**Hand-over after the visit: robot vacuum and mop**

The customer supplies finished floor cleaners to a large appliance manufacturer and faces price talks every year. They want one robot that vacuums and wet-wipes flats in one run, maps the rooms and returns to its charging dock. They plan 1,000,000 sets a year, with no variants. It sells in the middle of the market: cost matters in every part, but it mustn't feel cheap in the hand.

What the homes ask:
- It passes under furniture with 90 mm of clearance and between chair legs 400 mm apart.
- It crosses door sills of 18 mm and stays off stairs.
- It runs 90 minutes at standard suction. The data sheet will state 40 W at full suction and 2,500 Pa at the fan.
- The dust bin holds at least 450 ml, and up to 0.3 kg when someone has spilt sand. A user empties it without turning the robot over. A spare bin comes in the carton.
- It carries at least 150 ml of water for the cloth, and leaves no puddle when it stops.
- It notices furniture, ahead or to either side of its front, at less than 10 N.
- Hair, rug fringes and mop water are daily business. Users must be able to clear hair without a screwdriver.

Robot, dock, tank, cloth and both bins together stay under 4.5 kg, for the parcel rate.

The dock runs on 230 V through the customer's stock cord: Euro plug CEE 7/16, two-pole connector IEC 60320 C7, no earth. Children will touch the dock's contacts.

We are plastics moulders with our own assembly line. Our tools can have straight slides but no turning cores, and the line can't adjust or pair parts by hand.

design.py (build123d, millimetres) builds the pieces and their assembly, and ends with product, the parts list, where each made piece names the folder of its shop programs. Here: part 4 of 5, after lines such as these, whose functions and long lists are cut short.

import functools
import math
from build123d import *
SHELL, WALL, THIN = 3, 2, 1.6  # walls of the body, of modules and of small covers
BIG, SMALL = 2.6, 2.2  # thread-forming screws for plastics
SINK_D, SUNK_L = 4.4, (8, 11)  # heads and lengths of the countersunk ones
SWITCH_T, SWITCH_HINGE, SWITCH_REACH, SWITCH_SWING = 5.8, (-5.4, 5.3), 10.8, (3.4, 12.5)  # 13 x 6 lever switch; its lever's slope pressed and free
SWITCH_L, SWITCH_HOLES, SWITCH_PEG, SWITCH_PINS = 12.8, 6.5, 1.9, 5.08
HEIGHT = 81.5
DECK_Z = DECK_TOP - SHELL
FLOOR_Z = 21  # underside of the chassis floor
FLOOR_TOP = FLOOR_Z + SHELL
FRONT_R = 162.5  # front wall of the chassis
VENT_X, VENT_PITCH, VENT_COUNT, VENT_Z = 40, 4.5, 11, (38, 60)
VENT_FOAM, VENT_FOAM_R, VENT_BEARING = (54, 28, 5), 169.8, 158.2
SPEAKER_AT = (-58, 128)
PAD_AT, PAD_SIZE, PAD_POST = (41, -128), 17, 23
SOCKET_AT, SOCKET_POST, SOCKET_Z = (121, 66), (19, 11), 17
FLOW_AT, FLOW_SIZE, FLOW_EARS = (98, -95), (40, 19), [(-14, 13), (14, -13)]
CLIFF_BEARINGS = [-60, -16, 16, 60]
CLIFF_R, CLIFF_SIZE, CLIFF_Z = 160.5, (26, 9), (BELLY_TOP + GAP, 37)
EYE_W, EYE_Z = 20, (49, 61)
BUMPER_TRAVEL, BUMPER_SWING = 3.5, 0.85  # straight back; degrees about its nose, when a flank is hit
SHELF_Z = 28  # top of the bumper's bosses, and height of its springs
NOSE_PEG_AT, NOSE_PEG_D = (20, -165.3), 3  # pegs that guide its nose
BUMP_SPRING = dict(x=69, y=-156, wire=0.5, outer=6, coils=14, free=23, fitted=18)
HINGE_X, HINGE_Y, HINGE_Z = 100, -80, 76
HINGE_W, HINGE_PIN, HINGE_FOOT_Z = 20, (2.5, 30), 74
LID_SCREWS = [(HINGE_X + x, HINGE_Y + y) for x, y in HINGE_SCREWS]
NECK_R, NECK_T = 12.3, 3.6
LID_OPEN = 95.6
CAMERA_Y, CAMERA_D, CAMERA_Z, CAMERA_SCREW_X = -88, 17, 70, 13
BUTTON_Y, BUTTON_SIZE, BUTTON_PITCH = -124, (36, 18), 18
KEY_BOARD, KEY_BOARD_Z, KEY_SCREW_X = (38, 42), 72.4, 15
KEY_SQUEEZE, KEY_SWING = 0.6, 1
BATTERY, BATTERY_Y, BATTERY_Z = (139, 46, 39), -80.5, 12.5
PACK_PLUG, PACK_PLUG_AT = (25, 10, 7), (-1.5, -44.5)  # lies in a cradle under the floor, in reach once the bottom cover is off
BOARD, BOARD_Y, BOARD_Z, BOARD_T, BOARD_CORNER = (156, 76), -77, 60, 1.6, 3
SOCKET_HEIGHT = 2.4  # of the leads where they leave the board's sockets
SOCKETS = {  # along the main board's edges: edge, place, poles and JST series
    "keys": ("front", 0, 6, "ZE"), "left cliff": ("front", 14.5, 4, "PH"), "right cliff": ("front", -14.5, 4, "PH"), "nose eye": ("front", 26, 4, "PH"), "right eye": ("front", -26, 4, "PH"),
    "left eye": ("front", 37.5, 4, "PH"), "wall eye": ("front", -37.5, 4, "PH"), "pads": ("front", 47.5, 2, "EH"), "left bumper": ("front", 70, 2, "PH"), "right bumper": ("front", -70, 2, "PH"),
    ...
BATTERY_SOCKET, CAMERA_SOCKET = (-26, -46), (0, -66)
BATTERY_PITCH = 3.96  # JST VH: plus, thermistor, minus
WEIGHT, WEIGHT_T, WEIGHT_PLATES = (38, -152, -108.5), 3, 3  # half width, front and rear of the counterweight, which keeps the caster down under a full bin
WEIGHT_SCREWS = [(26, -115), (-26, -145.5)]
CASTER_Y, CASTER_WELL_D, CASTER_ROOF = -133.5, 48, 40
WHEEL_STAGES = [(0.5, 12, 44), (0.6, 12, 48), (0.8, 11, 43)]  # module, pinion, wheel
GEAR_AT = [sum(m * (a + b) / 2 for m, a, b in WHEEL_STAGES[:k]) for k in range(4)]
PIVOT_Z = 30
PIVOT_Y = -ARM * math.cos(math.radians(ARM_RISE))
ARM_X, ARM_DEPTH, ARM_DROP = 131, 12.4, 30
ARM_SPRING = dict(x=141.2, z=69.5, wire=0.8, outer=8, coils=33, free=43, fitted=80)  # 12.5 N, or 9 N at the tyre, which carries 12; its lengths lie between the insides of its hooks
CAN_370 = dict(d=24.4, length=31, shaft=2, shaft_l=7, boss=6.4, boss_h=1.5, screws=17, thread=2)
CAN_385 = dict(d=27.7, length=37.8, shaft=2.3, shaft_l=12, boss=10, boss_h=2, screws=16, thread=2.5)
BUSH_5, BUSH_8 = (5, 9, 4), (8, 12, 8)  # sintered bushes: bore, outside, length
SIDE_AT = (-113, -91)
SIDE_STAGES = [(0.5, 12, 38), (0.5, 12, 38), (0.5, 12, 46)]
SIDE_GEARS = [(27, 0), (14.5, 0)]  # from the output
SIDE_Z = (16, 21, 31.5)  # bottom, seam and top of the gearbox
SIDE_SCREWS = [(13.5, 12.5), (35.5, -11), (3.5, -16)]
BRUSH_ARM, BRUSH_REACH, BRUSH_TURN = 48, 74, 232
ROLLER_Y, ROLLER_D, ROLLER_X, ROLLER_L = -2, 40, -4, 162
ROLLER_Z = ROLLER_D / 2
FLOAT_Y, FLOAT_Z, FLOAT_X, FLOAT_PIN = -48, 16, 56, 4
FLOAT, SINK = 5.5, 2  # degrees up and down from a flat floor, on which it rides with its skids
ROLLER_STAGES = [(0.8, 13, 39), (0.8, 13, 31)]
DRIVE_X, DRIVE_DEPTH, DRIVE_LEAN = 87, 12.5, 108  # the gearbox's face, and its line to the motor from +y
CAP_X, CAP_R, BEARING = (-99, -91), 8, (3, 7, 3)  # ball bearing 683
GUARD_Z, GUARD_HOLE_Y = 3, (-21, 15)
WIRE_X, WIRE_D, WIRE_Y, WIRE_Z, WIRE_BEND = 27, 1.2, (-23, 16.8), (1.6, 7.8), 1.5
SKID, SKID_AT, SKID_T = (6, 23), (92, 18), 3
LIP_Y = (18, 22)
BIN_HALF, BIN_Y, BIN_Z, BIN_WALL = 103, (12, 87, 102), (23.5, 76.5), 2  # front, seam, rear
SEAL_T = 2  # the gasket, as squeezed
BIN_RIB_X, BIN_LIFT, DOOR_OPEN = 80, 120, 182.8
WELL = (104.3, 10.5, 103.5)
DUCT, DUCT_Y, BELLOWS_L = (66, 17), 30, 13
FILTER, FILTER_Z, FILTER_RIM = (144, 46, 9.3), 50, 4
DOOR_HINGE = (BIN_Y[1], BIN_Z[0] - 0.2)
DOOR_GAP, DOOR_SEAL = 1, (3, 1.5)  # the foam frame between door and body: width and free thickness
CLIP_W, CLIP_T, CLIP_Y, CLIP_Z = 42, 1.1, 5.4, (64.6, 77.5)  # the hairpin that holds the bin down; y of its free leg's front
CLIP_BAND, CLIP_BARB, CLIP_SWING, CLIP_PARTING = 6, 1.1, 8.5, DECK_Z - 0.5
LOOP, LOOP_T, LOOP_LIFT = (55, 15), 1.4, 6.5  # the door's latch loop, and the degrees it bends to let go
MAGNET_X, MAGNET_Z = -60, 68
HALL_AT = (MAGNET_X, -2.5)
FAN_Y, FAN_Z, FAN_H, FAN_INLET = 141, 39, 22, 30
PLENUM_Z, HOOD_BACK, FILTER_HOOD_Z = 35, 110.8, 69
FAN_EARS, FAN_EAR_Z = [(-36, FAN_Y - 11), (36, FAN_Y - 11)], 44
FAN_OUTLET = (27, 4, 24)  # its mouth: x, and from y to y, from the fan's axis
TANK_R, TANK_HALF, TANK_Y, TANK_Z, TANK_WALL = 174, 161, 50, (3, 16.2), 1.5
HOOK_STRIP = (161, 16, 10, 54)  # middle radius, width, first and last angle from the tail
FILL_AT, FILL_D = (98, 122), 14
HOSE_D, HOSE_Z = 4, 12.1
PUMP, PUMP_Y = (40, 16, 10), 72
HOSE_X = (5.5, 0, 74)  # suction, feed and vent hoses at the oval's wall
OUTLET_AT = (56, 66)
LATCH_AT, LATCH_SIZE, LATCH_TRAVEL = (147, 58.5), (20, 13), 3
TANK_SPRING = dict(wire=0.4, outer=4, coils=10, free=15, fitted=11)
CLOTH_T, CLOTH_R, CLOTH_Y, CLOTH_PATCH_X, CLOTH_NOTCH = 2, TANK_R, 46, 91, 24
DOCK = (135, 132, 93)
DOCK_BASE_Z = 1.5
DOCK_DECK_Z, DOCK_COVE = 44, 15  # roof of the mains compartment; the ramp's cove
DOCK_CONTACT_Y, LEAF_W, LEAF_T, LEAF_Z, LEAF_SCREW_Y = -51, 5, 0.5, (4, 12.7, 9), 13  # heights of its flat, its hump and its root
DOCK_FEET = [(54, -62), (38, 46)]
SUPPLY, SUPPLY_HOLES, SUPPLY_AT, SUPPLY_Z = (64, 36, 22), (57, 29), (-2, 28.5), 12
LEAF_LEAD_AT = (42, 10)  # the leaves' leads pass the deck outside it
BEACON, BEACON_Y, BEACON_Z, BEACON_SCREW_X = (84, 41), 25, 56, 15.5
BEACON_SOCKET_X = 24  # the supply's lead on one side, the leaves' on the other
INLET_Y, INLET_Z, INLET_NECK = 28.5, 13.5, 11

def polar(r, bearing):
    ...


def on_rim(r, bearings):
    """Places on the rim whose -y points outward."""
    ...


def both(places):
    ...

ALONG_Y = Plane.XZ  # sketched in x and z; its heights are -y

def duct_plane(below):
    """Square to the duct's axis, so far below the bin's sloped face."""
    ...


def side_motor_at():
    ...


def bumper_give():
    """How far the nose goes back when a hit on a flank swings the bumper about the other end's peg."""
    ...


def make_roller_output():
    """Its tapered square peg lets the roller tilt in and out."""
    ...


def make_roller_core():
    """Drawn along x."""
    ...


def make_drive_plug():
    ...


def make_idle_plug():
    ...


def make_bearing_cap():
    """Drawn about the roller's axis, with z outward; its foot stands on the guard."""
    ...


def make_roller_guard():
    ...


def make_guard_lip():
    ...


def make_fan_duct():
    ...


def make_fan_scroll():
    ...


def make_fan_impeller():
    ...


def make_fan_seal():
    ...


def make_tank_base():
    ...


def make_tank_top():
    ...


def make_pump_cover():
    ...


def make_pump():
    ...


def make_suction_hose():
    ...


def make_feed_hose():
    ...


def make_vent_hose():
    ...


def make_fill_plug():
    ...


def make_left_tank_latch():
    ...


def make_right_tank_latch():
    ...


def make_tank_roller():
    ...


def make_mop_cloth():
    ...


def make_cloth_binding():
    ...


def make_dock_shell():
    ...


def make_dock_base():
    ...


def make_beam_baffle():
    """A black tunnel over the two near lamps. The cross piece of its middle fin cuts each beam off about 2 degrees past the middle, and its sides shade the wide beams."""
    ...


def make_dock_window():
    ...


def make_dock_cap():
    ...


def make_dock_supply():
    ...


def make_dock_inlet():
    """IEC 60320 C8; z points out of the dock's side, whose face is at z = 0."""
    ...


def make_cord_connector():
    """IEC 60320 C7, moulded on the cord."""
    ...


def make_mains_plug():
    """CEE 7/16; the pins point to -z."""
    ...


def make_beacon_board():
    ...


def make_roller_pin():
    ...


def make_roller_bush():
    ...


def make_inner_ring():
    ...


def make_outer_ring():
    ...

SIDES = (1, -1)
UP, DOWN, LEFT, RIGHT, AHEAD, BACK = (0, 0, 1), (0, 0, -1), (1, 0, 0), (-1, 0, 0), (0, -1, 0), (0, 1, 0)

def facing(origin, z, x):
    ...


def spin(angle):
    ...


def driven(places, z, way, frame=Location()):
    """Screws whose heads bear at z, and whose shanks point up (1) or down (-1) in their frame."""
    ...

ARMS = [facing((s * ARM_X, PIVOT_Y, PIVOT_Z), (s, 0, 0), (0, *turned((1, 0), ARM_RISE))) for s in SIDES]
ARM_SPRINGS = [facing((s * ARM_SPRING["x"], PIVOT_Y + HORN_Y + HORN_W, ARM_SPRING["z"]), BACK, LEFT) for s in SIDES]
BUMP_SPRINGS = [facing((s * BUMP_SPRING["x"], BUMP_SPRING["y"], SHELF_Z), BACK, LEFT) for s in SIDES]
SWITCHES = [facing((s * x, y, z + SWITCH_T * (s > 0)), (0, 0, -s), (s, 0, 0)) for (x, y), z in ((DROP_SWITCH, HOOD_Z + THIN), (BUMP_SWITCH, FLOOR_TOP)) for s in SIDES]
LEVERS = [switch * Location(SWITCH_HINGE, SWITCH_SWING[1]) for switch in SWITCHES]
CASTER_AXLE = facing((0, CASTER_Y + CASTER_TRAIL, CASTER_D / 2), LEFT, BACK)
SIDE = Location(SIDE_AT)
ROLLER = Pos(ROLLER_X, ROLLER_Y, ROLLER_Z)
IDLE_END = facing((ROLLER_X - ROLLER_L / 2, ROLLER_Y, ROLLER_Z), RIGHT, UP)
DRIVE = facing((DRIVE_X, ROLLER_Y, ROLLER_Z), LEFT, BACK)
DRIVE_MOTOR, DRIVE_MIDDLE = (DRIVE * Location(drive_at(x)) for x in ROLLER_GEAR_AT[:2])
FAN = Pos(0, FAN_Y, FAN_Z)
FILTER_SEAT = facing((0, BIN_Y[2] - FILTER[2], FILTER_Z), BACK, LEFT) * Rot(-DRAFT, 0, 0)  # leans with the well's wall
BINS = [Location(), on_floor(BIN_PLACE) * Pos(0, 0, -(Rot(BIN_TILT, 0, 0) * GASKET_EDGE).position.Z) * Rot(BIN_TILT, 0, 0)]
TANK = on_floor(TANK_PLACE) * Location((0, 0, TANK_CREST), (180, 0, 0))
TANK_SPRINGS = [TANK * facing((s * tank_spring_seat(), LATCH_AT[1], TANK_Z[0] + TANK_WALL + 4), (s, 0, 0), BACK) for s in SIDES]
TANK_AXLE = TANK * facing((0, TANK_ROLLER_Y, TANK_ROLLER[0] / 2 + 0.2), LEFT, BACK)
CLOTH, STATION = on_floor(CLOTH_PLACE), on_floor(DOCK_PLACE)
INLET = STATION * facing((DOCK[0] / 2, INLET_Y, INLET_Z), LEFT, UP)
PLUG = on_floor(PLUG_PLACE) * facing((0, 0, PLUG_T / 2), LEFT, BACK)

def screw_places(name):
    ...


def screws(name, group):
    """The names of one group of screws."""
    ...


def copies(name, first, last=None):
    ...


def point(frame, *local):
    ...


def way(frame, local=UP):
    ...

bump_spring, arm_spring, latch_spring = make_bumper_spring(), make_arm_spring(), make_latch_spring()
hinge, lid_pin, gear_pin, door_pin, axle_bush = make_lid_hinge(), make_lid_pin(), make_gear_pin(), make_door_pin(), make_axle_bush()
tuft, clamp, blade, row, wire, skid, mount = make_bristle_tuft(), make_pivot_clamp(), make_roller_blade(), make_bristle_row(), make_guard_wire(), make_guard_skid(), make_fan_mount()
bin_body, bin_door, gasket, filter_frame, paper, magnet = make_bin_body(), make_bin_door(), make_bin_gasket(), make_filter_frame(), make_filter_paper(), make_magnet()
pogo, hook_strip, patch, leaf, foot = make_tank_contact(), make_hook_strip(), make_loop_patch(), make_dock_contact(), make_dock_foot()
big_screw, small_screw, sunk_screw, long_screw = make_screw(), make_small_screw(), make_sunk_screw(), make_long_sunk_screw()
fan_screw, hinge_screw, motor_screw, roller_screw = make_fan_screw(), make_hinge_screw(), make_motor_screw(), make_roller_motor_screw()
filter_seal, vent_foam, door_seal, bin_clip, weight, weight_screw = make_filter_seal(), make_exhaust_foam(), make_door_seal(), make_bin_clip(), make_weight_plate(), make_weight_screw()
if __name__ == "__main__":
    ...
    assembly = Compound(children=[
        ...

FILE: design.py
        DRIVE * make_roller_output(),  # Roller output-1
        DRIVE * Pos(0, 0, WALL - BUSH_8[2]) * make_roller_bush(),  # Roller bush-1
        ROLLER * make_roller_core(),  # Roller core-1
        *[ROLLER * Rot(angle, 0, 0) * blade for angle in (0, 180)],  # Roller blade
        *[ROLLER * Rot(angle, 0, 0) * row for angle in (90, 270)],  # Bristle row
        facing((ROLLER_X + ROLLER_L / 2, ROLLER_Y, ROLLER_Z), LEFT, BACK) * make_drive_plug(),  # Drive plug-1
        IDLE_END * make_idle_plug(),  # Idle plug-1
        IDLE_END * Pos(0, 0, -8) * make_roller_pin(),  # Roller pin-1
        IDLE_END * Pos(0, 0, 8.5) * make_inner_ring(),  # Inner ring-1
        IDLE_END * Pos(0, 0, 8.5) * make_outer_ring(),  # Outer ring-1
        facing((CAP_X[1], ROLLER_Y, ROLLER_Z), RIGHT, AHEAD) * make_bearing_cap(),  # Bearing cap-1
        Pos() * make_roller_guard(),  # Roller guard-1
        *[Pos(ROLLER_X + s * WIRE_X, 0) * wire for s in SIDES],  # Guard wire
        Pos(ROLLER_X, sum(LIP_Y) / 2, GUARD_Z - 2) * make_guard_lip(),  # Guard lip-1
        *[Pos(ROLLER_X + s * SKID_AT[0], SKID_AT[1], GUARD_Z - SKID_T) * skid for s in SIDES],  # Guard skid
        Pos() * make_fan_duct(),  # Fan duct-1
        FAN * make_fan_scroll(),  # Fan-1
        FAN * make_fan_impeller(),  # Fan impeller-1
        *[Pos(*at, FAN_EAR_Z) * mount for at in FAN_EARS],  # Fan mount
        Pos(0, FAN_Y, PLENUM_Z + WALL) * make_fan_seal(),  # Fan seal-1
        *[place * Location((0, 0, sum(VENT_Z) / 2), (-90, 0, 0)) * vent_foam for place in on_rim(VENT_FOAM_R, (VENT_BEARING, -VENT_BEARING))],  # Exhaust foam
        *[place * bin_body for place in BINS],  # Bin body
        *[place * bin_door for place in BINS],  # Bin door
        *[place * ALONG_Y.offset(-BIN_Y[1] - DOOR_GAP).location * door_seal for place in BINS],  # Door seal
        *[place * bin_clip for place in BINS],  # Bin clip
        *[place * facing((s * BIN_HALF, *DOOR_HINGE), (-s, 0, 0), BACK) * door_pin for place in BINS for s in SIDES],  # Door pin
        *[place * duct_plane(SEAL_T + 1).location * gasket for place in BINS],  # Bin gasket
        *[place * facing((MAGNET_X, BIN_Y[0], MAGNET_Z + 1), BACK, LEFT) * magnet for place in BINS],  # Magnet
        *[place * FILTER_SEAT * filter_frame for place in BINS],  # Filter frame
        *[place * FILTER_SEAT * paper for place in BINS],  # Filter paper
        *[place * FILTER_SEAT * Pos(0, 0, FILTER[2]) * filter_seal for place in BINS],  # Filter seal
        TANK * make_tank_base(),  # Tank base-1
        TANK * make_tank_top(),  # Tank top-1
        TANK * make_pump_cover(),  # Pump cover-1
        TANK * Pos(0, PUMP_Y, TANK_Z[0] + 0.5) * make_pump(),  # Pump-1
        TANK * make_suction_hose(),  # Suction hose-1
        TANK * make_feed_hose(),  # Feed hose-1
        TANK * make_vent_hose(),  # Vent hose-1
        TANK * Pos(*FILL_AT, TANK_Z[1]) * make_fill_plug(),  # Fill plug-1
        TANK * Location(LATCH_AT) * make_left_tank_latch(),  # Left tank latch-1
        TANK * Pos(-LATCH_AT[0], LATCH_AT[1]) * make_right_tank_latch(),  # Right tank latch-1
        *[place * latch_spring for place in TANK_SPRINGS],  # Latch spring
        TANK_AXLE * make_tank_roller(),  # Tank roller-1
        *[TANK * Pos(*at, TANK_Z[1]) * pogo for at in both([SOCKET_AT])],  # Tank contact
        *[TANK * Pos(0, 0, TANK_Z[0] - 1) * spin(angle) * hook_strip for angle in (0, sum(HOOK_STRIP[2:]))],  # Hook strip
        CLOTH * make_mop_cloth(),  # Mop cloth-1
        *[CLOTH * Location((0, 0, z), (0, flip, 0)) * patch for z, flip in ((CLOTH_T, 0), (CLOTH_T + 0.5, 180))],  # Loop patch
        CLOTH * make_cloth_binding(),  # Cloth binding-1
        STATION * make_dock_shell(),  # Dock shell-1
        STATION * make_dock_base(),  # Dock base-1
        STATION * make_dock_window(),  # Dock window-1
        STATION * make_dock_cap(),  # Dock cap-1
        *[STATION * Pos(*at, DOCK_BASE_Z) * foot for at in both(DOCK_FEET)],  # Dock foot
        *[STATION * Pos(s * PAD_AT[0], 0) * leaf for s in SIDES],  # Dock contact
        STATION * Pos(*SUPPLY_AT, SUPPLY_Z) * make_dock_supply(),  # Dock supply-1
        STATION * Pos(0, BEACON_Y, BEACON_Z) * make_beacon_board(),  # Beacon board-1
        STATION * Pos(0, BEACON_Y, BEACON_Z + BOARD_T) * make_beam_baffle(),  # Beam baffle-1
        INLET * make_dock_inlet(),  # Dock inlet-1
        INLET * make_cord_connector(),  # Cord connector-1
        PLUG * make_mains_plug(),  # Mains plug-1
        *[place * big_screw for place in screw_places("Screw")],  # Screw
        *[place * small_screw for place in screw_places("Small screw")],  # Small screw
        *[place * hinge_screw for place in driven(both(LID_SCREWS), HINGE_FOOT_Z - NECK_T, 1)],  # Hinge screw
        *[place * sunk_screw for place in screw_places("Sunk screw")],  # Sunk screw
        *[place * long_screw for place in driven(SIDE_SCREWS, SIDE_Z[0], 1, SIDE)],  # Long sunk screw
        *[place * fan_screw for place in driven(FAN_EARS, FAN_EAR_Z + 6, -1)],  # Fan screw
        *[place * weight_screw for place in driven(WEIGHT_SCREWS, CASTER_ROOF + SHELL + WEIGHT_PLATES * WEIGHT_T, -1)],  # Weight screw
        *[place * motor_screw for place in screw_places("Motor screw")],  # Motor screw
        *[place * roller_screw for place in driven(both([(CAN_385["screws"] / 2, 0)]), WALL, -1, DRIVE_MOTOR * spin(DRIVE_LEAN + 90))],  # Roller motor screw
    ])

    # ======== The product

    def made(name, material, finish, **more):
        return {name: {"folder": name.lower().replace(" ", "_"), "material": material, "finish": finish, **more}}

    def bought(name, what, material=None, finish=None, grams=None, **more):
        return {name: {key: value for key, value in dict(bought=what, material=material, finish=finish, grams=grams, **more).items() if value is not None}}

    def tapped(size):
        pitch = {2: 0.4, 2.5: 0.45}[size["thread"]]
        return [{"male": False, "d": size["thread"], "pitch": pitch, "from": [x, 0, 0], "to": [x, 0, -3.5]} for x, _ in both([(size["screws"] / 2, 0)])]

    def forming(length):
        return [{"male": True, "d": SMALL, "pitch": -1, "from": [0, 0, (SMALL - SINK_D) / 2], "to": [0, 0, -length]}]

    WHITE, BLACK, GREY, SMOKE, IVORY = "white plastic", "black plastic", "light grey plastic", "clear #77809a plastic", "#f0ead8 plastic"
    POM, NYLON, FILLED, STEEL, BRONZE = "acetal (POM)", "PA6", "PA6-GF30", "cold-heading steel C10C", "phosphor bronze"
    WHEEL_MOTOR = "DC motor 370, 14.4 V 2.5 W, stall 1.4 A, with Hall encoder and knurled shaft"
    SIDE_MOTOR_NAME, ROLLER_MOTOR = "DC motor 370, 14.4 V 2 W, stall 1 A, knurled shaft", "DC motor 385, 14.4 V 10 W, stall 3.4 A, knurled shaft"
    BLOWER, MICRO = "brushless motor with blower fan and driver, 14.4 V 22 W, 25000 rpm, 2500 Pa", "subminiature lever microswitch 13 x 6, 30 V 0.1 A"
    PLEATS = "pleated E11 filter 144 x 46 x 12 in a foam frame, with its soft seal"
    pieces = {}
    for entry in [
        *[made(name, "PC-ABS", WHITE) for name in ("Chassis", "Bottom cover", "Top frame", "Bumper", "Front panel", "Lid", "Bumper strip", "Pump cover")],
        *[made(name, "PC-ABS", GREY) for name in ("Roller housing", "Roller guard", "Bearing cap", "Fan duct")],
        *[made(name, FILLED, GREY) for name in ("Left wheel housing", "Right wheel housing", "Wheel hub")],
        *[made(name, FILLED, GREY) for name in ("Left gear case", "Right gear case", "Gear cover", "Roller gear case", "Roller gear cover", "Left pivot cap", "Right pivot cap", "Lid hinge")],
        *[made(name, POM, GREY) for name in ("Side gear pan", "Side gear case")],
        *[made(name, POM, IVORY) for name in ("First gear", "Axle gear", "Side gear", "Roller gear", "Caster cup", "Pivot clamp", "Drive plug", "Idle plug")],
        *[made(name, POM, WHITE) for name in ("Left tank latch", "Right tank latch")],
        *[made(name, NYLON, IVORY) for name in ("Motor pinion", "Second gear", "Side output", "Roller pinion", "Roller output")],
        *[made(name, NYLON, BLACK) for name in ("Caster roller", "Tank roller")],
        *[made(name, "PC", SMOKE) for name in ("Bin body", "Bin door", "Tank base", "Tank top")],
        *[made(name, "PC-ABS V0", WHITE) for name in ("Dock shell", "Dock base", "Dock cap")],
        *[made(name, "spring steel", "spring steel") for name in ("Arm spring", "Bumper spring")],
        *[made(name, BRONZE, "nickel") for name in ("Charging pad", "Tank socket", "Dock contact")],
        made("Caster stem", STEEL, "zinc steel"), made("Axle", "stainless steel 420", "stainless steel"), made("Weight plate", "galvanised steel DX51D", "zinc steel"),
        *[made(name, "FR4", "green") for name in ("Main board", "Button board", "Beacon board")],
        *[made(name, "foam", "black foam") for name in ("Bin gasket", "Door seal", "Fan seal", "Exhaust foam", "Battery pad")],
        made("Bumper window", "PC", BLACK), made("Dock window", "PC V0", BLACK), made("Button pad", "silicone", "#b4b9be rubber"),
        made("Tyre", "rubber NR", "black rubber"), made("Side brush", "TPE", "white rubber"), made("Roller core", "ABS", "#f0641e plastic"),
        made("Roller blade", "TPU", "dark grey rubber"), made("Bellows", "rubber EPDM", "black rubber"), made("Guard lip", "rubber EPDM", "grey rubber"),
        made("Guard skid", "felt", "grey felt"), made("Guard wire", "stainless steel 304", "stainless steel"), made("Latch spring", "stainless steel 304", "stainless steel"),
        made("Fill plug", "silicone", "light grey rubber"), made("Hook strip", "fabric", "#d2d8dc fabric"), made("Mop cloth", "fabric", "#55575c fabric"),
        made("Loop patch", "fabric", "#9aa8b8 fabric"), made("Cloth binding", "PVC", "#8490ac plastic"),
        made("Brush hub", NYLON, WHITE), made("Bin clip", "PC", "clear #a9b4cc plastic"), made("Beam baffle", "ABS", BLACK),
        bought("Screw", "TAPPING 2.6x8"), bought("Fan screw", "TAPPING 2.6x13"), bought("Weight screw", "TAPPING 2.6x16"), bought("Small screw", "TAPPING 2.2x6.5"), bought("Hinge screw", "TAPPING 2.2x8"),
        bought("Sunk screw", "countersunk thread-forming screw 2.2 x 8", "steel", "zinc steel", 0.25, threads=forming(SUNK_L[0])),
        bought("Long sunk screw", "countersunk thread-forming screw 2.2 x 11", "steel", "zinc steel", 0.3, threads=forming(SUNK_L[1])),
        bought("Motor screw", "ISO7045 M2x4"), bought("Roller motor screw", "ISO7045 M2.5x5"),
        bought("Gear pin", "ISO2338 2x14"), bought("Door pin", "hinge pin 2 x 12, knurled at one end", "stainless steel", "stainless steel", 0.3),
        # Knurls of pins and shafts are drawn smooth
        *[bought(name, what, "stainless steel", "stainless steel", grams) for name, what, grams in (
            ("Lid pin", "hinge pin 2.5 x 30, knurled in the middle", 1.2), ("Roller pin", "ground pin 3 m6 x 20, knurled at one end", 1.1))],
        bought("Caster pin", "ISO2338 3x28"), bought("Grip ring", "caster grip ring, spring clip of 0.5 wire, 4.7 outside", "spring steel", "spring steel", 0.02, flexible=True),
        bought("Inner ring", "BEARING 683"), bought("Outer ring", "BEARING 683"), bought("Magnet", "MAGNET 6x3"), bought("Dock foot", "FOOT 10x1.5"),
        bought("Axle bush", "sintered bronze bush 5 x 9 x 4", "sintered bronze", "bronze", 1.2), bought("Roller bush", "sintered bronze bush 8 x 12 x 8", "sintered bronze", "bronze", 3.4),
        bought("Wheel motor", WHEEL_MOTOR, "steel", "zinc steel", 58, threads=tapped(CAN_370)), bought("Wheel motor shaft", WHEEL_MOTOR, "steel", "steel", 3.5),
        bought("Side motor", SIDE_MOTOR_NAME, "steel", "zinc steel", 52, threads=tapped(CAN_370)), bought("Side motor shaft", SIDE_MOTOR_NAME, "steel", "steel", 1),
        bought("Roller motor", ROLLER_MOTOR, "steel", "zinc steel", 80, threads=tapped(CAN_385)), bought("Roller motor shaft", ROLLER_MOTOR, "steel", "steel", 1.6),
        bought("Fan", BLOWER, "plastic", BLACK, 150), bought("Fan impeller", BLOWER, "plastic", GREY, 15), bought("Fan mount", "rubber grommet 6 x 2 with a steel spacer sleeve", "rubber", "black rubber", 0.3),
        bought("Switch", MICRO, "plastic", BLACK, 0.7), bought("Switch lever", MICRO, "stainless steel", "stainless steel", 0.1),
        bought("Battery", "lithium-ion battery pack 4S1P 18650, 14.4 V 2.4 Ah, with protection and thermistor", "plastic", WHITE, 240),
        bought("Battery plug", "latching wire-to-wire connector, 3 poles, 3 mm pitch, 8.5 A, plug and receptacle", "plastic", BLACK, 3),
        bought("Camera", "wide-angle camera module 166 deg, 3.3 V", "plastic", BLACK, 5), bought("Camera glass", "dark cover glass 17 x 1", "glass", "#141a26 plastic", 0.6),
        bought("Cliff sensor", "infrared reflective cliff sensor 3.3 V", "plastic", "clear", 4), bought("Infrared eye", "infrared proximity sensor and receiver 3.3 V", "plastic", BLACK, 3),
        bought("Flow sensor", "optical flow sensor module 3.3 V", "plastic", BLACK, 11), bought("Bin sensor", "Hall switch module 3.3 V", "plastic", "green plastic", 1),
        bought("Speaker", "speaker 28 mm, 8 ohm 1 W", "steel", "blackened steel", 7),
        bought("Bristle tuft", "nylon bristle tuft", "nylon", IVORY, 0.2, flexible=True), bought("Bristle row", "nylon strip brush", "nylon", "dark grey plastic", 4, flexible=True),
        bought("Filter frame", PLEATS, "foam", "black foam", 3), bought("Filter paper", PLEATS, "paper", "#e6dcc4 paper", 9), bought("Filter seal", PLEATS, "foam", "black foam", 0.3),
        bought("Pump", "micro diaphragm water pump 5 V 0.5 W", "plastic", WHITE, 14), bought("Tank contact", "pogo pin contact 3 x 9, 1 A", "brass", "gold", 0.3),
        *[bought(name, f"soft polyurethane hose 4 x 2, {use}", "TPU", "white rubber", grams, tube=HOSE_D) for name, use, grams in (("Suction hose", "90 long", 1), ("Feed hose", "with tee", 2.6), ("Vent hose", "45 long, with duckbill valve", 0.5))],
        bought("Dock supply", "open-frame power supply 230 V to 20 V 1.2 A, 24 W, class II, with fuse", "plastic", "green plastic", 62),
        bought("Dock inlet", "appliance inlet IEC 60320 C8, 250 V 2.5 A", "plastic", WHITE, 4),
        bought("Cord connector", "cord connector IEC 60320 C7, 250 V 2.5 A", "PVC", WHITE, 9), bought("Mains plug", "Euro plug CEE 7/16, 250 V 2.5 A", "PVC", WHITE, 20),
    ]:
        pieces.update(entry)

    def hinge_joint(name, on, at, axis, **more):
        return {"name": name, "type": "hinge", "on": on, "moves": name, "at": list(at), "axis": list(axis), **more}

    def slide_joint(name, on, at, axis, travel, **more):
        return {"name": name, "type": "slide", "on": on, "moves": name, "at": list(at), "axis": list(axis), "range": [0, travel], **more}

    def geared(follows, drive, stage, between):
        return {"follows": follows, "drive": drive, "ratio": -stage[2] / stage[1], "between": between}

    def put(names, source=None, travel=30, frame=Location()):
        return {"put": [names] if isinstance(names, str) else names, **({"from": way(frame, source), "travel": travel} if source else {})}

    def group(name, *steps):
        return {"group": name, "steps": list(steps)}

    def spring(copy, frame, size, first, second):
        return {"copy": copy, "from": [first, point(frame)], "to": [second, point(frame, 0, 0, size["fitted"])]}

    def bin_copies(k):
        return [f"{name}-{k}" for name in ("Bin body", "Bin gasket", "Magnet", "Bin clip")] + copies("Door pin", 2 * k - 1, 2 * k), [f"{name}-{k}" for name in ("Bin door", "Filter frame", "Filter paper", "Filter seal", "Door seal")]

    roller_parts = ["Roller core-1", *copies("Roller blade", 1, 2), *copies("Bristle row", 1, 2), "Drive plug-1", "Idle plug-1", "Roller pin-1", "Inner ring-1"]
    guard_parts = ["Roller guard-1", *copies("Guard wire", 1, 2), "Guard lip-1", *copies("Guard skid", 1, 2)]
    hinge_screws = copies("Hinge screw", 1, 2 * len(LID_SCREWS))
    bodies = {
        "chassis": ["Chassis-1"],
        "lid": ["Lid-1", *copies("Lid hinge", 1, 2), *copies("Lid pin", 1, 2), *hinge_screws],
        "bumper": ["Bumper-1", "Bumper window-1", "Bumper strip-1", *screws("Sunk screw", "strip")],
        "caster": ["Caster cup-1", "Caster stem-1", "Caster pin-1", "Grip ring-1"],
        "caster roller": ["Caster roller-1"],
        "side brush": ["Side output-1", "Brush hub-1", "Side brush-1", *copies("Bristle tuft", 1, 3)],
        "side second gear": ["Side gear-2"],
        "side first gear": ["Side gear-1"],
        "side rotor": ["Side motor shaft-1", "Motor pinion-3"],
        "roller housing": ["Roller housing-1", "Roller gear case-1", "Roller gear cover-1", "Roller motor-1", "Roller bush-1", "Gear pin-7", "Bearing cap-1", "Outer ring-1", "Bellows-1",
                           *guard_parts, *copies("Roller motor screw", 1, 2), *screws("Sunk screw", "roller"), *screws("Sunk screw", "feet")],
        "roller": [*roller_parts, "Roller output-1"],
        "roller gear": ["Roller gear-1"],
        "roller rotor": ["Roller motor shaft-1", "Roller pinion-1"],
        "fan": ["Fan impeller-1"],
        "bin": bin_copies(1)[0],
        "bin door": bin_copies(1)[1],
    }
    joints = [
        hinge_joint("lid", "chassis", (0, HINGE_Y, HINGE_Z), LEFT, range=[0, LID_OPEN], holds_by="hand"),
        {"name": "bumper", "type": "turn-slide", "on": "chassis", "moves": "bumper", "at": [0, NOSE_PEG_AT[1], SHELF_Z], "axis": list(BACK), "about": list(UP),
         "range": {"slide": [0, BUMPER_TRAVEL], "turn": [-BUMPER_SWING, BUMPER_SWING]}, "after": {"bumper.slide": round(bumper_give(), 2)}},
        hinge_joint("caster", "chassis", (0, CASTER_Y, CASTER_ROOF), UP),
        hinge_joint("caster roller", "caster", point(CASTER_AXLE), LEFT),
        hinge_joint("side brush", "chassis", (*SIDE_AT, SIDE_Z[0]), UP),
        *[hinge_joint(name, "chassis", point(SIDE, *at, SIDE_Z[1]), UP) for name, at in zip(("side first gear", "side second gear", "side rotor"), (*SIDE_GEARS, side_motor_at()))],
        hinge_joint("roller housing", "chassis", (0, FLOAT_Y, FLOAT_Z), LEFT, range=[-SINK, FLOAT], lifted=True, holds_by="load"),
        *[hinge_joint(name, "roller housing", point(at), LEFT) for name, at in (("roller", ROLLER), ("roller gear", DRIVE_MIDDLE), ("roller rotor", DRIVE_MOTOR))],
        hinge_joint("fan", "chassis", point(FAN), DOWN),
        slide_joint("bin", "chassis", (0, BIN_Y[1], BIN_Z[0]), UP, BIN_LIFT, comes_out=True, after={"lid": LID_OPEN, "bin clip": CLIP_SWING}, holds_by="hand"),
        hinge_joint("bin door", "bin", (0, *DOOR_HINGE), RIGHT, range=[0, DOOR_OPEN], after={"lid": LID_OPEN, "bin": BIN_LIFT, "door latch": LOOP_LIFT}, holds_by=["Bin door-1", "Bin body-1"]),
    ]
    couples = [
        geared("side second gear", "side brush", SIDE_STAGES[2], ["Side gear-2", "Side output-1"]),
        geared("side first gear", "side second gear", SIDE_STAGES[1], ["Side gear-1", "Side gear-2"]),
        geared("side rotor", "side first gear", SIDE_STAGES[0], ["Motor pinion-3", "Side gear-1"]),
        geared("roller gear", "roller", ROLLER_STAGES[1], ["Roller gear-1", "Roller output-1"]),
        geared("roller rotor", "roller gear", ROLLER_STAGES[0], ["Roller pinion-1", "Roller gear-1"]),
    ]
    stops = [
        {"joint": "lid", "at": 0, "between": ["Lid-1", "Top frame-1"]},
        {"joint": "lid", "at": LID_OPEN, "between": ["Lid hinge-1", "Front panel-1"]},
        *[{"joint": "bin door", "at": at, "between": ["Bin door-1", "Bin body-1"]} for at in (0, DOOR_OPEN)],
        {"joint": "bumper.slide", "at": 0, "between": ["Bumper strip-1", "Chassis-1"]},
        {"joint": "bumper.slide", "at": BUMPER_TRAVEL, "between": ["Bumper-1", "Chassis-1"]},
        {"joint": "roller housing", "at": -SINK, "between": ["Roller housing-1", "Bottom cover-1"]},
        {"joint": "roller housing", "at": FLOAT, "between": ["Roller housing-1", "Chassis-1"]},
    ]
    drives = [
        {"joint": "roller", "by": ["Roller motor-1", "Roller motor shaft-1"], "rated": 0.05, "peak": 0.17, "speed": 6900},
        {"joint": "side brush", "by": ["Side motor-1", "Side motor shaft-1"], "rated": 0.04, "peak": 0.2, "speed": 900},
        {"joint": "fan", "by": ["Fan-1", "Fan impeller-1"], "rated": 0.006, "peak": 0.014, "speed": 150000},  # 61 m/s at the impeller's rim
    ]

    joins = [
        ["Bumper window-1", "Bumper-1", "glue"], ["Camera glass-1", "Front panel-1", "glue"], ["Speaker-1", "Top frame-1", "glue"],
        ["Caster stem-1", "Caster cup-1", "press"], ["Caster pin-1", "Caster cup-1", "snap"], ["Grip ring-1", "Caster stem-1", "clamp"],
        ["Motor pinion-3", "Side motor shaft-1", "press"], ["Brush hub-1", "Side output-1", "snap"],
        ["Roller pinion-1", "Roller motor shaft-1", "press"], ["Roller bush-1", "Roller gear case-1", "press"],
        ["Drive plug-1", "Roller core-1", "press"], ["Idle plug-1", "Roller core-1", "press"], ["Roller pin-1", "Idle plug-1", "press"],
        ["Inner ring-1", "Roller pin-1", "press"], ["Outer ring-1", "Bearing cap-1", "press"],
        ["Roller guard-1", "Roller housing-1", "snap"], ["Guard lip-1", "Roller guard-1", "glue"], ["Bellows-1", "Roller housing-1", "glue"],
        ["Fan seal-1", "Fan duct-1", "glue"], ["Battery pad-1", "Chassis-1", "glue"],
        ["Fan duct-1", "Chassis-1", "glue"],  # screwed down on a bead of sealant, which isn't drawn
        ["Bin door-2", "Bin body-2", "snap"],
        ["Tank top-1", "Tank base-1", "weld"],  # ultrasonic; the ridge that melts isn't drawn
        ["Pump cover-1", "Tank base-1", "glue"], ["Pump-1", "Pump cover-1", "glue"], ["Fill plug-1", "Tank top-1", "press"],
        ["Suction hose-1", "Pump-1", "press"], ["Feed hose-1", "Pump-1", "press"],
        *[[f"{use} hose-1", "Tank base-1", "glue"] for use in ("Suction", "Feed", "Vent")],  # bedded in adhesive where they leave the water
        ["Cloth binding-1", "Mop cloth-1", "sew"],
        ["Cord connector-1", "Dock inlet-1", "press"],  # plugged in by hand
        *[[name, "Side brush-1", "overmould"] for name in ("Brush hub-1", *copies("Bristle tuft", 1, 3))],
        *[[name, "Chassis-1", "snap"] for name in copies("Cliff sensor", 1, 4)],
        *[[name, "Dock base-1", "glue"] for name in copies("Dock foot", 1, 4)],
    ]
    springs, followers, modules, bins = [], [], [], []

    for k, hand in enumerate(("left", "right"), 1):
        arm, side, case, housing = ARMS[k - 1], SIDES[k - 1], f"{hand.title()} gear case-1", f"{hand.title()} wheel housing-1"
        own = lambda name: f"{name}-{k}"
        pins, bushes = copies("Gear pin", 2 * k - 1, 2 * k), copies("Axle bush", 2 * k - 1, 2 * k)
        bodies.update({
            f"{hand} arm": [case, own("Gear cover"), own("Wheel motor"), *pins, *bushes, *screws("Motor screw", hand), *screws("Sunk screw", hand)],
            f"{hand} wheel": [own("Axle"), own("Axle gear"), own("Wheel hub"), own("Tyre")],
            f"{hand} second gear": [own("Second gear")],
            f"{hand} first gear": [own("First gear")],
            f"{hand} rotor": [own("Wheel motor shaft"), own("Motor pinion")],
            f"{hand} drop lever": [own("Switch lever")],
            f"{hand} bumper lever": [f"Switch lever-{k + 2}"],
            f"{hand} tank latch": [f"{hand.title()} tank latch-1"],
        })
        swing = SWITCH_SWING[1] - SWITCH_SWING[0]
        joints += [
            hinge_joint(f"{hand} arm", "chassis", point(arm), RIGHT, range=[0, ARM_DROP], lifted=True, holds_by="load"),
            *[hinge_joint(f"{hand} {name}", f"{hand} arm", point(arm, x, 0, 0), LEFT) for name, x in zip(("rotor", "first gear", "second gear", "wheel"), GEAR_AT)],
            hinge_joint(f"{hand} drop lever", "chassis", point(LEVERS[k - 1], 0, 0, SWITCH_T / 2), way(LEVERS[k - 1]), range=[-swing, 0]),
            hinge_joint(f"{hand} bumper lever", "chassis", point(LEVERS[k + 1], 0, 0, SWITCH_T / 2), way(LEVERS[k + 1]), range=[-swing, 0]),
            slide_joint(f"{hand} tank latch", "chassis", point(TANK, side * LATCH_AT[0], LATCH_AT[1], 9), way(TANK, (-side, 0, 0)), LATCH_TRAVEL),
        ]
        couples += [
            geared(f"{hand} second gear", f"{hand} wheel", WHEEL_STAGES[2], [own("Second gear"), own("Axle gear")]),
            geared(f"{hand} first gear", f"{hand} second gear", WHEEL_STAGES[1], [own("First gear"), own("Second gear")]),
            geared(f"{hand} rotor", f"{hand} first gear", WHEEL_STAGES[0], [own("Motor pinion"), own("First gear")]),
        ]
        stops += [{"joint": f"{hand} arm", "at": at, "between": [case, housing]} for at in (0, ARM_DROP)]
        followers += [
            {"joint": f"{hand} drop lever", "between": [own("Switch lever"), case], "toward": 1},
            {"joint": f"{hand} bumper lever", "between": [f"Switch lever-{k + 2}", "Bumper-1"], "toward": 1},
        ]
        springs += [
            spring(own("Arm spring"), ARM_SPRINGS[k - 1], ARM_SPRING, f"{hand} arm", "chassis"),
            spring(own("Bumper spring"), BUMP_SPRINGS[k - 1], BUMP_SPRING, "bumper", "chassis"),
            spring(own("Latch spring"), TANK_SPRINGS[k - 1], TANK_SPRING, "chassis", f"{hand} tank latch"),
        ]
        drives.append({"joint": f"{hand} wheel", "by": [own("Wheel motor"), own("Wheel motor shaft")], "rated": 0.15, "peak": 0.9, "speed": 490})
        joins += [[a, b, "press"] for a, b in (
            (bushes[0], case), (bushes[1], own("Gear cover")), (own("Motor pinion"), own("Wheel motor shaft")),
            (own("Axle gear"), own("Axle")), (own("Wheel hub"), own("Axle")), (own("Tyre"), own("Wheel hub")),
            (own("Lid pin"), own("Lid hinge")), (own("Filter frame"), own("Bin door")),
            (f"Door pin-{2 * k - 1}", own("Bin body")), (f"Door pin-{2 * k}", own("Bin body")))]
        joins += [[a, b, "glue"] for a, b in (
            (own("Roller blade"), "Roller core-1"), (own("Bristle row"), "Roller core-1"), (own("Guard skid"), "Roller guard-1"), (own("Bin gasket"), own("Bin body")), (own("Magnet"), own("Bin body")), (own("Hook strip"), "Tank base-1"),
            (own("Guard wire"), "Roller guard-1"), (own("Exhaust foam"), "Top frame-1"), (own("Door seal"), own("Bin door")), (own("Bin clip"), own("Bin body")))]
        joins += [[a, b, "glue"] for a, b in ((own("Tank contact"), "Tank top-1"), (own("Charging pad"), "Chassis-1"), (own("Tank socket"), "Chassis-1"))]
        joins += [[own("Loop patch"), "Mop cloth-1", "sew"], [own("Switch"), housing, "snap"], [f"Switch-{k + 2}", "Chassis-1", "snap"]]
        modules += [
            group(f"{hand} axle", put(own("Axle")), put(own("Axle gear"), UP, 20, arm)),
            group(f"{hand} cover", put(own("Gear cover")), put(bushes[1], DOWN, 12, arm)),
            group(f"{hand} wheel", put(own("Wheel hub")), put(own("Tyre"), DOWN, 25, arm)),
            group(f"{hand} arm", put(case), put([bushes[0], *pins], UP, 20, arm), put([own("Wheel motor"), own("Wheel motor shaft")], DOWN, 45, arm),
                  put([*screws("Motor screw", hand), own("Motor pinion")], UP, 20, arm), put(own("First gear"), UP, 20, arm), put(f"@{hand} axle", UP, 40, arm), put(own("Second gear"), UP, 20, arm),
                  put(f"@{hand} cover", UP, 15, arm), put(screws("Sunk screw", hand), UP, 15, arm), put(f"@{hand} wheel", DOWN, 50, arm)),
            group(f"{hand} module", put(housing), put(f"@{hand} arm", DOWN, 70), put(f"{hand.title()} pivot cap-1", DOWN), put(screws("Small screw", hand), DOWN),
                  put([own("Switch"), own("Switch lever")], UP, 20), put(own("Arm spring"), UP, 15)),
        ]
        frame, (_, door_parts) = BINS[k - 1], bin_copies(k)
        hooked = {**put(f"@door {k}", UP, 65, frame), "turn": {"at": point(frame, 0, BIN_Y[1] - LOOP[1], BIN_Z[1]), "axis": way(frame, LEFT), "angle": 8}}  # the loop goes over its catch first
        bins.append(group(f"door {k}", put(own("Bin door")), put(own("Door seal"), AHEAD, 25, frame)))
        bins.append(group(f"bin {k}", put(own("Bin body")), put([own("Magnet"), own("Bin clip")], AHEAD, 15, frame), put(own("Bin gasket"), way(duct_plane(0).location, DOWN), 15, frame), hooked,
                          put(f"Door pin-{2 * k - 1}", LEFT, 15, frame), put(f"Door pin-{2 * k}", RIGHT, 15, frame), put(door_parts[1:4], BACK, 20, frame)))

    order = [
        *modules,
        *bins,
        group("side case", put("Side gear case-1"), put(["Side motor-1", "Side motor shaft-1"], UP, 15), put([*screws("Motor screw", "side"), "Motor pinion-3"], DOWN, 15)),
        group("side gearbox", put("Side gear pan-1"), put(copies("Gear pin", 5, 6), UP, 20), put("Side output-1", UP), put("Side gear-2", UP), put("Side gear-1", UP), put("@side case", UP),
              put(copies("Long sunk screw", 1, 3), DOWN, 20)),
        group("roller gearbox", put("Roller gear case-1"), put(["Roller bush-1", "Gear pin-7"], LEFT, 25), put(["Roller motor-1", "Roller motor shaft-1"], RIGHT, 20),
              put([*copies("Roller motor screw", 1, 2), "Roller pinion-1"], LEFT, 20), put("Roller output-1", LEFT), put("Roller gear-1", LEFT, 20), put("Roller gear cover-1", LEFT, 15), put(screws("Sunk screw", "roller"), LEFT, 15)),
        group("roller", put("Roller core-1"), put("Bristle row-1", AHEAD, 10), put("Bristle row-2", BACK, 10), put("Roller blade-1", UP, 10), put("Roller blade-2", DOWN, 10), put("Drive plug-1", LEFT, 15),
              put("Idle plug-1", RIGHT, 15), put("Roller pin-1", RIGHT, 25), put(["Inner ring-1", "Outer ring-1"], RIGHT, 10), put("Bearing cap-1", RIGHT, 15)),
        group("roller unit", put("Roller housing-1"), put("@roller", DOWN, 45), put("@roller gearbox", LEFT, 70), put(screws("Sunk screw", "feet"), DOWN, 15), put("Bellows-1", UP, 15)),
        group("guard", put("Roller guard-1"), put([*copies("Guard wire", 1, 2), *copies("Guard skid", 1, 2)], DOWN, 15), put("Guard lip-1", DOWN, 10)),
        group("caster roller", put("Caster roller-1"), put("Caster pin-1", LEFT, 30)),
        group("caster", put("Caster cup-1"), put("Caster stem-1", UP, 15), put("Grip ring-1", UP, 10), put("@caster roller", DOWN)),
        group("brush", put("Brush hub-1"), put("Side brush-1", DOWN, 15), *[put(f"Bristle tuft-{k + 1}", LEFT, 15, spin(BRUSH_TURN + 120 * k)) for k in range(3)]),
        group("fan", put(["Fan-1", "Fan impeller-1"]), put(copies("Fan mount", 1, 2), UP, 10)),
        group("lid", put("Lid-1"), put(copies("Lid hinge", 1, 2), DOWN, 20), put(hinge_screws, DOWN, 20), put("Lid pin-1", LEFT, 20), put("Lid pin-2", RIGHT, 20)),
        group("panel", put("Front panel-1"), put("Camera glass-1", UP, 10), put(["Button pad-1", "Camera-1"], DOWN, 15), put("Button board-1", DOWN, 15), put(screws("Small screw", "panel"), DOWN, 15)),
        group("top", put("Top frame-1"), put("Speaker-1", DOWN, 60), put(copies("Exhaust foam", 1, 2), AHEAD, 15), put("@lid", UP), put("@panel", UP), put(screws("Screw", "panel"), DOWN, 20)),
        group("bumper", put("Bumper-1"), put("Bumper window-1", AHEAD, 190)),
        put("Chassis-1"),
        put([*copies("Charging pad", 1, 2), *copies("Tank socket", 1, 2), *copies("Cliff sensor", 1, 4)], DOWN),
        put([*copies("Infrared eye", 1, 4), "Flow sensor-1", "Bin sensor-1", "Fan duct-1"], UP, 70),
        put(["Switch-3", "Switch lever-3"], UP, 60), put(["Switch-4", "Switch lever-4"], UP, 60),
        put([*screws("Small screw", "sensors"), *screws("Screw", "duct"), "Fan seal-1"], UP, 55), put("@fan", UP, 45), put(copies("Fan screw", 1, 2), UP, 40),
        put("@caster", DOWN, 50), *[put(name, UP, 35) for name in copies("Weight plate", 1, WEIGHT_PLATES)], put(copies("Weight screw", 1, 2), UP, 40),
        put("Main board-1", UP), put(screws("Screw", "board"), UP), put(copies("Bumper spring", 1, 2), AHEAD, 40),
        put("@left module", DOWN, 70), put("@right module", DOWN, 70), put("@side gearbox", DOWN, 60), put(screws("Screw", "modules"), DOWN),
        put("@roller unit", DOWN, 70), put(copies("Pivot clamp", 1, 2), DOWN, 20), put(screws("Sunk screw", "clamps"), DOWN, 20),
        put("@bin 1", UP, 60), put("@top", UP, 60), put(screws("Screw", "towers"), DOWN, 70),
        put("@bumper", AHEAD, 190), put("Bumper strip-1", DOWN), put(screws("Sunk screw", "strip"), DOWN),
        put("Battery pad-1", DOWN, 50), put(["Battery-1", "Battery plug-1"], DOWN, 50), put("Bottom cover-1", DOWN), put(screws("Screw", "cover"), DOWN, 35),
        put("@guard", DOWN), put("@brush", DOWN, 20),
        group("pump", put("Pump cover-1"), put("Pump-1", UP, 15, TANK)),
        group("tank top", put("Tank top-1"), put([*copies("Tank contact", 1, 2), "Fill plug-1"], UP, 15, TANK)),
        group("tank", put("Tank base-1"), put("@pump", DOWN, 20, TANK), *[{"put": [name], "in_place": "threaded"} for name in ("Suction hose-1", "Feed hose-1", "Vent hose-1")],
              put(["Left tank latch-1", "Right tank latch-1", "Tank roller-1"], UP, 20, TANK), put(copies("Latch spring", 1, 2), UP, 20, TANK), put("@tank top", UP, 20, TANK), put(copies("Hook strip", 1, 2), DOWN, 10, TANK)),
        group("cloth", put("Mop cloth-1"), put(copies("Loop patch", 1, 2), UP, 10), put("Cloth binding-1", UP, 10)),
        group("dock base", put("Dock base-1"), put(["Dock supply-1", *copies("Dock contact", 1, 2)], UP, 45), put([*screws("Screw", "supply"), *screws("Small screw", "leaves")], UP, 35), put(copies("Dock foot", 1, 4), DOWN, 10)),
        group("dock", put("Dock shell-1"), put("Beacon board-1", UP, 40), put("Beam baffle-1", UP, 40), put(screws("Sunk screw", "beacon"), UP, 40), put("Dock window-1", UP, 70), put("Dock cap-1", UP, 20), put(screws("Screw", "dock cap"), DOWN, 95),
              put("Dock inlet-1", DOWN), put("@dock base", DOWN, 45), put(screws("Screw", "dock base"), DOWN, 50), put("Cord connector-1", UP, 20, INLET)),
        put("@tank", UP, 90), put("@cloth", UP, 90), put("@dock", UP, 100), put("@bin 2", UP, 100), put("Mains plug-1", UP, 90),
    ]

    # The oval rocks about its far end on its thin skirt, 0.2 mm to the switch and 0.25 mm more; only the part over the switch is given
    keys = [
        {"name": name, "of": "Button pad-1", "box": [[-5, min(side, side * 15), KEY_BOARD_Z + BOARD_T + 2], [5, max(side, side * 15), HEIGHT]], "at": [0, BUTTON_Y - side * BUTTON_SIZE[0] / 2, HEIGHT - SHELL / 2], "axis": [-side, 0, 0], "range": [0, KEY_SWING]}
        for name, side in (("power key", 1), ("home key", -1))
    ]
    loop = [[-LOOP[0] / 2 - 1, BIN_Y[1] - LOOP[1] - 1, BIN_Z[1]], [LOOP[0] / 2 + 1, BIN_Y[1], BIN_Z[1] + 2]]
    door_latch = {"name": "door latch", "of": "Bin door-1", "box": loop, "at": [0, BIN_Y[1], BIN_Z[1] + LOOP_T / 2], "axis": list(RIGHT), "range": [0, LOOP_LIFT], "after": {"lid": LID_OPEN}}
    leg = [[-CLIP_W / 2 - 1, CLIP_Y - 3, CLIP_Z[0]], [CLIP_W / 2 + 1, (CLIP_Y + BIN_Y[0]) / 2, CLIP_Z[1] + 1]]
    clip_leg = {"name": "bin clip", "of": "Bin clip-1", "box": leg, "at": [0, (CLIP_Y + BIN_Y[0]) / 2, CLIP_Z[0] + CLIP_T / 2], "axis": list(RIGHT), "range": [0, CLIP_SWING], "after": {"lid": LID_OPEN}}

    def cable(d, finish, points, first, last, frame=Location(), ends_on="chassis"):
        """A lead through points; it sets out along first and arrives along last."""
        spots = [Vector(point(frame, *p)) for p in points]
        turns = [((b - a).normalized() + (c - b).normalized()).normalized() for a, b, c in zip(spots, spots[1:], spots[2:])]
        ways = [way(frame, first), *([round(v, 3) for v in turn] for turn in turns), way(frame, last)]
        return {"d": d, "finish": finish, "through": [["chassis" if n < len(spots) else ends_on, list(spot), heading] for n, (spot, heading) in enumerate(zip(spots, ways), 1)]}

    def pair(middle, across):
        """A red and a black wire, side by side along a cable's way."""
        wires, across = [{**middle, "finish": f"{colour} rubber", "through": []} for colour in ("red", "black")], Vector(across)
        for body, spot, heading in middle["through"]:
            along = Vector(heading).normalized()
            across = (across - along * across.dot(along)).normalized()
            for wire, side in zip(wires, SIDES):
                wire["through"].append([body, [round(v, 2) for v in Vector(spot) + across * side * (middle["d"] + 0.1) / 2], heading])
        return wires

    def lead(socket_name, d, points, last, side=1, wires=2, tags=(), across=None, **more):
        """From a socket of the main board, as two wires or in one sleeve; side mirrors the points. The wires fork to their tags."""
        edge, place, *_ = SOCKETS[socket_name]
        out = {"front": AHEAD, "rear": BACK, "left": LEFT, "right": RIGHT}[edge]
        start = (out[0] * BOARD[0] / 2 or place, BOARD_Y + out[1] * BOARD[1] / 2 if out[1] else place, BOARD_Z + BOARD_T + SOCKET_HEIGHT)
        middle = cable(d, "black rubber", [start, *[(side * x, y, z) for x, y, z in points]], out, (side * last[0], *last[1:]), **more)
        if wires == 1:
            return [middle]
        both_wires = pair(middle, across or (out[1], out[0], 0))
        nearness = lambda tag: math.dist(tag, both_wires[0]["through"][-2][1]) - math.dist(tag, both_wires[1]["through"][-2][1])
        for wire, tag in zip(both_wires, sorted(tags, key=nearness)):
            wire["through"][-1][1] = tag
        return both_wires

    def motor_tags(frame, size):
        return [point(frame, x, 0, -size["length"] - 3) for x, _ in both([(size["d"] / 3, 0)])]

    def switch_tags(frame):
        return [point(frame, x, -5, SWITCH_T / 2) for x in (-SWITCH_PINS, 0)]

    def on_cliff(bearing):
        return (*polar(CLIFF_R - 3, bearing), CLIFF_Z[1])

    def on_eye(bearing):
        return (*polar(FRONT_R - 6.3, bearing), sum(EYE_Z) / 2)

    def pack_wires(pole):
        """One core from the pack to its plug, and on from there to the main board."""
        (x, y), half, z, socket = PACK_PLUG_AT, PACK_PLUG[0] / 2, FLOOR_Z - PACK_PLUG[2] / 2, BATTERY_SOCKET[0] + pole * BATTERY_PITCH
        y -= 3 * pole
        return [([(socket - 6, BATTERY_Y + BATTERY[1] / 2, z - 1), (socket - 3.5, y - 3, z - 0.5), (x - half, y, z)], BACK, LEFT),
                ([(x + half, y, z), (x + half + 11, y, z + 6), (x + half + 5, y, 35), (socket + 9, y, 39), (socket, BATTERY_SOCKET[1], BOARD_Z - 10)], LEFT, UP)]

    past_wheel = [(100, -40, 65), (117, -29, 68.5), (128, -25.5, 70), (133.2, -20, 70.4), (134, -12, 70), (134, 12, 69), (133.6, 34, 64)]  # between wheel arch and fence
    # The camera's and the keys' leads lie in loops, long enough to be plugged in while the top is held 80 mm up
    camera_loop = [(CAMERA_Y + 8, CAMERA_Z + 0.8), (-51, 70.8), (-48.5, 69.2), (-51, 67.6), (-98, 67.2), (-100.5, 65.7), (-98, 64.2), (-76, 63.6), (CAMERA_SOCKET[1], BOARD_Z + BOARD_T + 1)]
    keys_loop = [(2, -122, 65), (14, -127, 66), (28, -130, 66), (31, -138, 66), (22, -142, 65.5), (-20, -140, 65), (-29, -144, 65.5), (-23, -151, 66), (-6, -153.5, 69), (0, BUTTON_Y - KEY_BOARD[1] / 2, KEY_BOARD_Z - 1.6)]
    at_beacon = (BEACON_Y + BEACON[1] / 2, BEACON_Z + BOARD_T + SOCKET_HEIGHT)
    to_leaf = [(36, 20, 51), (*LEAF_LEAD_AT, DOCK_DECK_Z + 3), (*LEAF_LEAD_AT, DOCK_DECK_Z - 4), (PAD_AT[0], LEAF_SCREW_Y + 3.6, LEAF_Z[2] + 1)]
    cord = [(372, -229), (411, -224), (443, -207), (448, -164), (424, -76), (363, -7), (283, 62), (185, 92), (140, 125), (80, 178), (0, 196), (-80, 178), (-135, 137), (-178, 126), (-221, 145), (-285, 220), (-332, 238), (-377, 203), (-387, 130), (-414, 71), (-409, 6)]

    # Rails. Mains 230 V reaches only the dock's class II supply, which has its own fuse, stands behind the barrier and gives 20 V 1.2 A to the beacon board.
    # The leaves carry only 5 V behind 10 k until that board finds the robot's 6k8 between them; it then switches 20 V on, and off again when the current stops or passes 1.3 A.
    # DOCK, 20 V: the pads' two wires, through a MAX1873 charger (1 A, 16.8 V) to the pack. It runs by itself, so a flat pack charges; the controller can only stop it.
    # PACK, 14.4 V, 1.3 A at standard suction, 2.8 A at full and 6.6 A with every motor at its limit: the pack's lead and plug, through an 8 A fuse.
    # DRIVE, 14.4 V: PACK behind the stop switch, which the controller opens at a key press, a cliff, a lifted wheel or a missing bin; there is no emergency stop.
    # LOGIC: DOCK, or PACK behind the power switch, which the power key closes and the controller then holds or lets go. Switched off, only the charger's few microamperes stay on the pack.
    # +5V 2 A and +3V3 0.8 A: converters on LOGIC. The processor's +1V2, +1V8 and +3V0 are made from them.
    # Wheel motors (held to 1 A) and their encoders: a DRV8870 bridge each, and two timer inputs; leads "left wheel" and "right wheel". The bridges brake by shorting the motor.
    # Roller (held to 2.2 A) and side brush (held to 0.4 A, to spare its gears): a DRV8870 each, with current sensing; leads "roller" and "side brush". Fan (1.6 A): its own driver on DRIVE, speed and tacho lines; lead "fan".
    # Pump (5 V 0.1 A): a transistor, the two "tank" wires, the sockets and the tank's pogo pins. Speaker: a PAM8302 on +5V.
    # Cliff sensors, infrared eyes, flow sensor, bin sensor, bumper and drop switches and the keys: +3V3 and inputs of the controller, each by the lead of its name. Camera: flat cable to the processor.
    cables = [
        *[cable(d, f"{colour} rubber", *run) for pole, d, colour in ((-1, 2, "red"), (0, 1.2, "white"), (1, 2, "black")) for run in pack_wires(pole)],
        cable(0.3, "white rubber", [(0, y, z) for y, z in camera_loop], BACK, BACK),
        *lead("keys", 1, keys_loop, BACK),
        *lead("nose eye", 1.6, [(22, -128, 61), (5, -143, 56), on_eye(0)], AHEAD, wires=1),
        *lead("left eye", 1.6, [(42, -126, 61), (58, -133, 57), (76, -122, 55), (88, -118, 55), on_eye(38)], (0.6, -0.8, 0), wires=1),
        *lead("right eye", 1.6, [(33, -128, 59), (58, -136, 54), (76, -124, 54), (88, -119.5, 55), on_eye(38)], (0.6, -0.8, 0), -1, wires=1),
        *lead("wall eye", 1.6, [(43, -126, 62), (60, -134, 61), (84, -123, 63), (106, -109, 61), (122, -94, 59), (137, -74, 60), (146.8, -57, 62.5), (151, -44, 64.5), (*polar(FRONT_R - 5, 76), EYE_Z[1])], DOWN, -1, wires=1),
        *lead("pads", 1.4, [(47, -123, 57), (44, -121, 38), (PAD_AT[0], PAD_AT[1] + 8, 14.4)], DOWN, wires=1),
        *lead("pads", 1.4, [(43, -122, 59), (28, -122, 55), (-28, -122, 55), (-41, -121, 50), (-42, -120.5, 36), (-PAD_AT[0], PAD_AT[1] + 8, 14.4)], DOWN, wires=1),
        *lead("flow", 2, [(87, -97, 59), (95, -96, 45), (*FLOW_AT, FLOOR_TOP + 6 + BOARD_T)], DOWN, wires=1),
        *lead("side brush", 1, [(82.5, -97, 66.3), (84.1, -101.8, 65.5)], (0, -0.7, -0.7), -1, wires=1),
        *lead("side brush", 1, [(86, -94, 65), (95, -95.5, 67), (100.4, -101.8, 65.5)], (0, -0.7, -0.7), -1, wires=1),
        *lead("roller", 1.3, [(24, -29, 65), (27, -19, 68), (35, -14, 68), (46, -14, 56)], (0.3, 0, -1), tags=motor_tags(DRIVE_MOTOR * spin(DRIVE_LEAN + 90), CAN_385), ends_on="roller housing"),
        *lead("bin", 1, [(-59, -22, 64.5), (HALL_AT[0], HALL_AT[1] - 4, MAGNET_Z - 2.2)], BACK),
        *lead("fan", 1.3, [*past_wheel, (122, 70, 60), (113, 112, 60), (98, 127, 62), (55, 130, 66), (18.6, FAN_Y - 2, 67)], RIGHT, across=UP),
        *lead("speaker", 1, [*past_wheel, (122, 70, 60), (113, 112, 62), (98, 127, 66), (78, 128, 69), (6.75 - SPEAKER_AT[0], SPEAKER_AT[1], DECK_Z - 4)], RIGHT, -1, across=UP),
        cable(4.5, "white rubber", [point(INLET, 0, 0, 38), *[(x, y, 2.3 + 4 * (n == 0)) for n, (x, y) in enumerate(cord)], point(PLUG, 0, 0, 48)], way(INLET), way(PLUG, DOWN)),
        *pair(cable(1.2, "black rubber", [(SUPPLY_AT[0] - 28.5, SUPPLY_AT[1] + 3, SUPPLY_Z + 9), (-28, 40, 33), (-BEACON_SOCKET_X, 47.5, 44), (-BEACON_SOCKET_X, 51, 54), (-BEACON_SOCKET_X, *at_beacon)], UP, AHEAD, STATION), way(STATION, LEFT)),
    ]
    for k, (hand, side) in enumerate(zip(("left", "right"), SIDES)):
        cables += [
            *lead(f"{hand} wheel", 1.2, [(86, -61, 59), (91, -56, 50), (92.5, PIVOT_Y, 44.5), (ARM_X - CAN_370["length"] - 3, PIVOT_Y, PIVOT_Z + 9.5)], (0.8, 0, -0.6), side, ends_on=f"{hand} arm"),
            *lead(f"{hand} drop", 1, [(84, -71, 63.5), (87.5, -62, 64), (97, -52, 65), (108, -42, 68.5), (119, -32, 70), (125.5, -30, 61.5)], DOWN, side, tags=switch_tags(SWITCHES[k])),
            *lead(f"{hand} bumper", 1, [(71, -122, 57), (72, -117, 42), (76.5, -113, 31), (77.5, -120.5, 27)], AHEAD, side, tags=switch_tags(SWITCHES[k + 2])),
            *lead(f"{hand} cliff", 1.6, [(18, -127, 60), (35, -142, 57), (42.5, -150, 49), on_cliff(CLIFF_BEARINGS[2])], DOWN, side, wires=1),
            *lead(f"far {hand} cliff", 1.6, [(90, -86, 60), (110, -86.5, 54), (130, -80, 48), on_cliff(CLIFF_BEARINGS[3])], DOWN, side, wires=1),
            *lead("tank", 1.4, [(8, -31, 64), (30, -36.5, 64), (70, -36.5, 64), (102, -36.5, 63.5), (118, -27.5, 64.5), (129, -26.2, 66.3), (133.9, -21.5, 66.3), (134, -12, 65.5), (134, 12, 63), (133.8, 30, 60.5), (131, 42, 58), (122, 64, 40), (SOCKET_AT[0], SOCKET_AT[1] + 5, SOCKET_Z + 5.4)], DOWN, side, wires=1),
            cable(1.2, "red rubber" if side > 0 else "black rubber", [(side * x, y, 9) for x, y in ((PUMP[0] / 2, PUMP_Y - 3), (45, 60), (80, 54.5), (108, 54.2), (117, 58), (SOCKET_AT[0], SOCKET_AT[1] - 0.5))], (side, 0, 0), BACK, TANK),
            cable(1.4, "red rubber" if side > 0 else "black rubber", [(BEACON_SOCKET_X + side, *at_beacon), (BEACON_SOCKET_X + side, 51, 55), (BEACON_SOCKET_X + 3 * side - 2, 46, 49), (12 + 18 * side, 32, 49), *[(side * x, y, z) for x, y, z in to_leaf]], BACK, DOWN, STATION),
            cable(1.6, "brown rubber" if side > 0 else "blue rubber", [(DOCK[0] / 2 - 16, INLET_Y + 2 * side, INLET_Z + 4.3 * side), (SUPPLY_AT[0] + 31, SUPPLY_AT[1] + 3 * side, SUPPLY_Z + 6)], RIGHT, RIGHT, STATION),
        ]

    flows = [  # roller to filter, filter to exhaust, pump to cloth
        {"of": "air", "in": point(duct_plane(BELLOWS_L + 4).location), "out": [0, BIN_Y[1] - 5, FILTER_Z]},
        {"of": "air", "in": [0, WELL[2] + 3.5, FILTER_Z], "out": [FAN_OUTLET[0] - 2, FAN_Y + sum(FAN_OUTLET[1:]) / 2, FAN_Z + FAN_H / 2]},
        {"of": "water", "in": point(TANK, HOSE_X[1], PUMP_Y + PUMP[1] / 2, HOSE_Z - 1), "out": point(TANK, *OUTLET_AT, TANK_Z[0])},
    ]
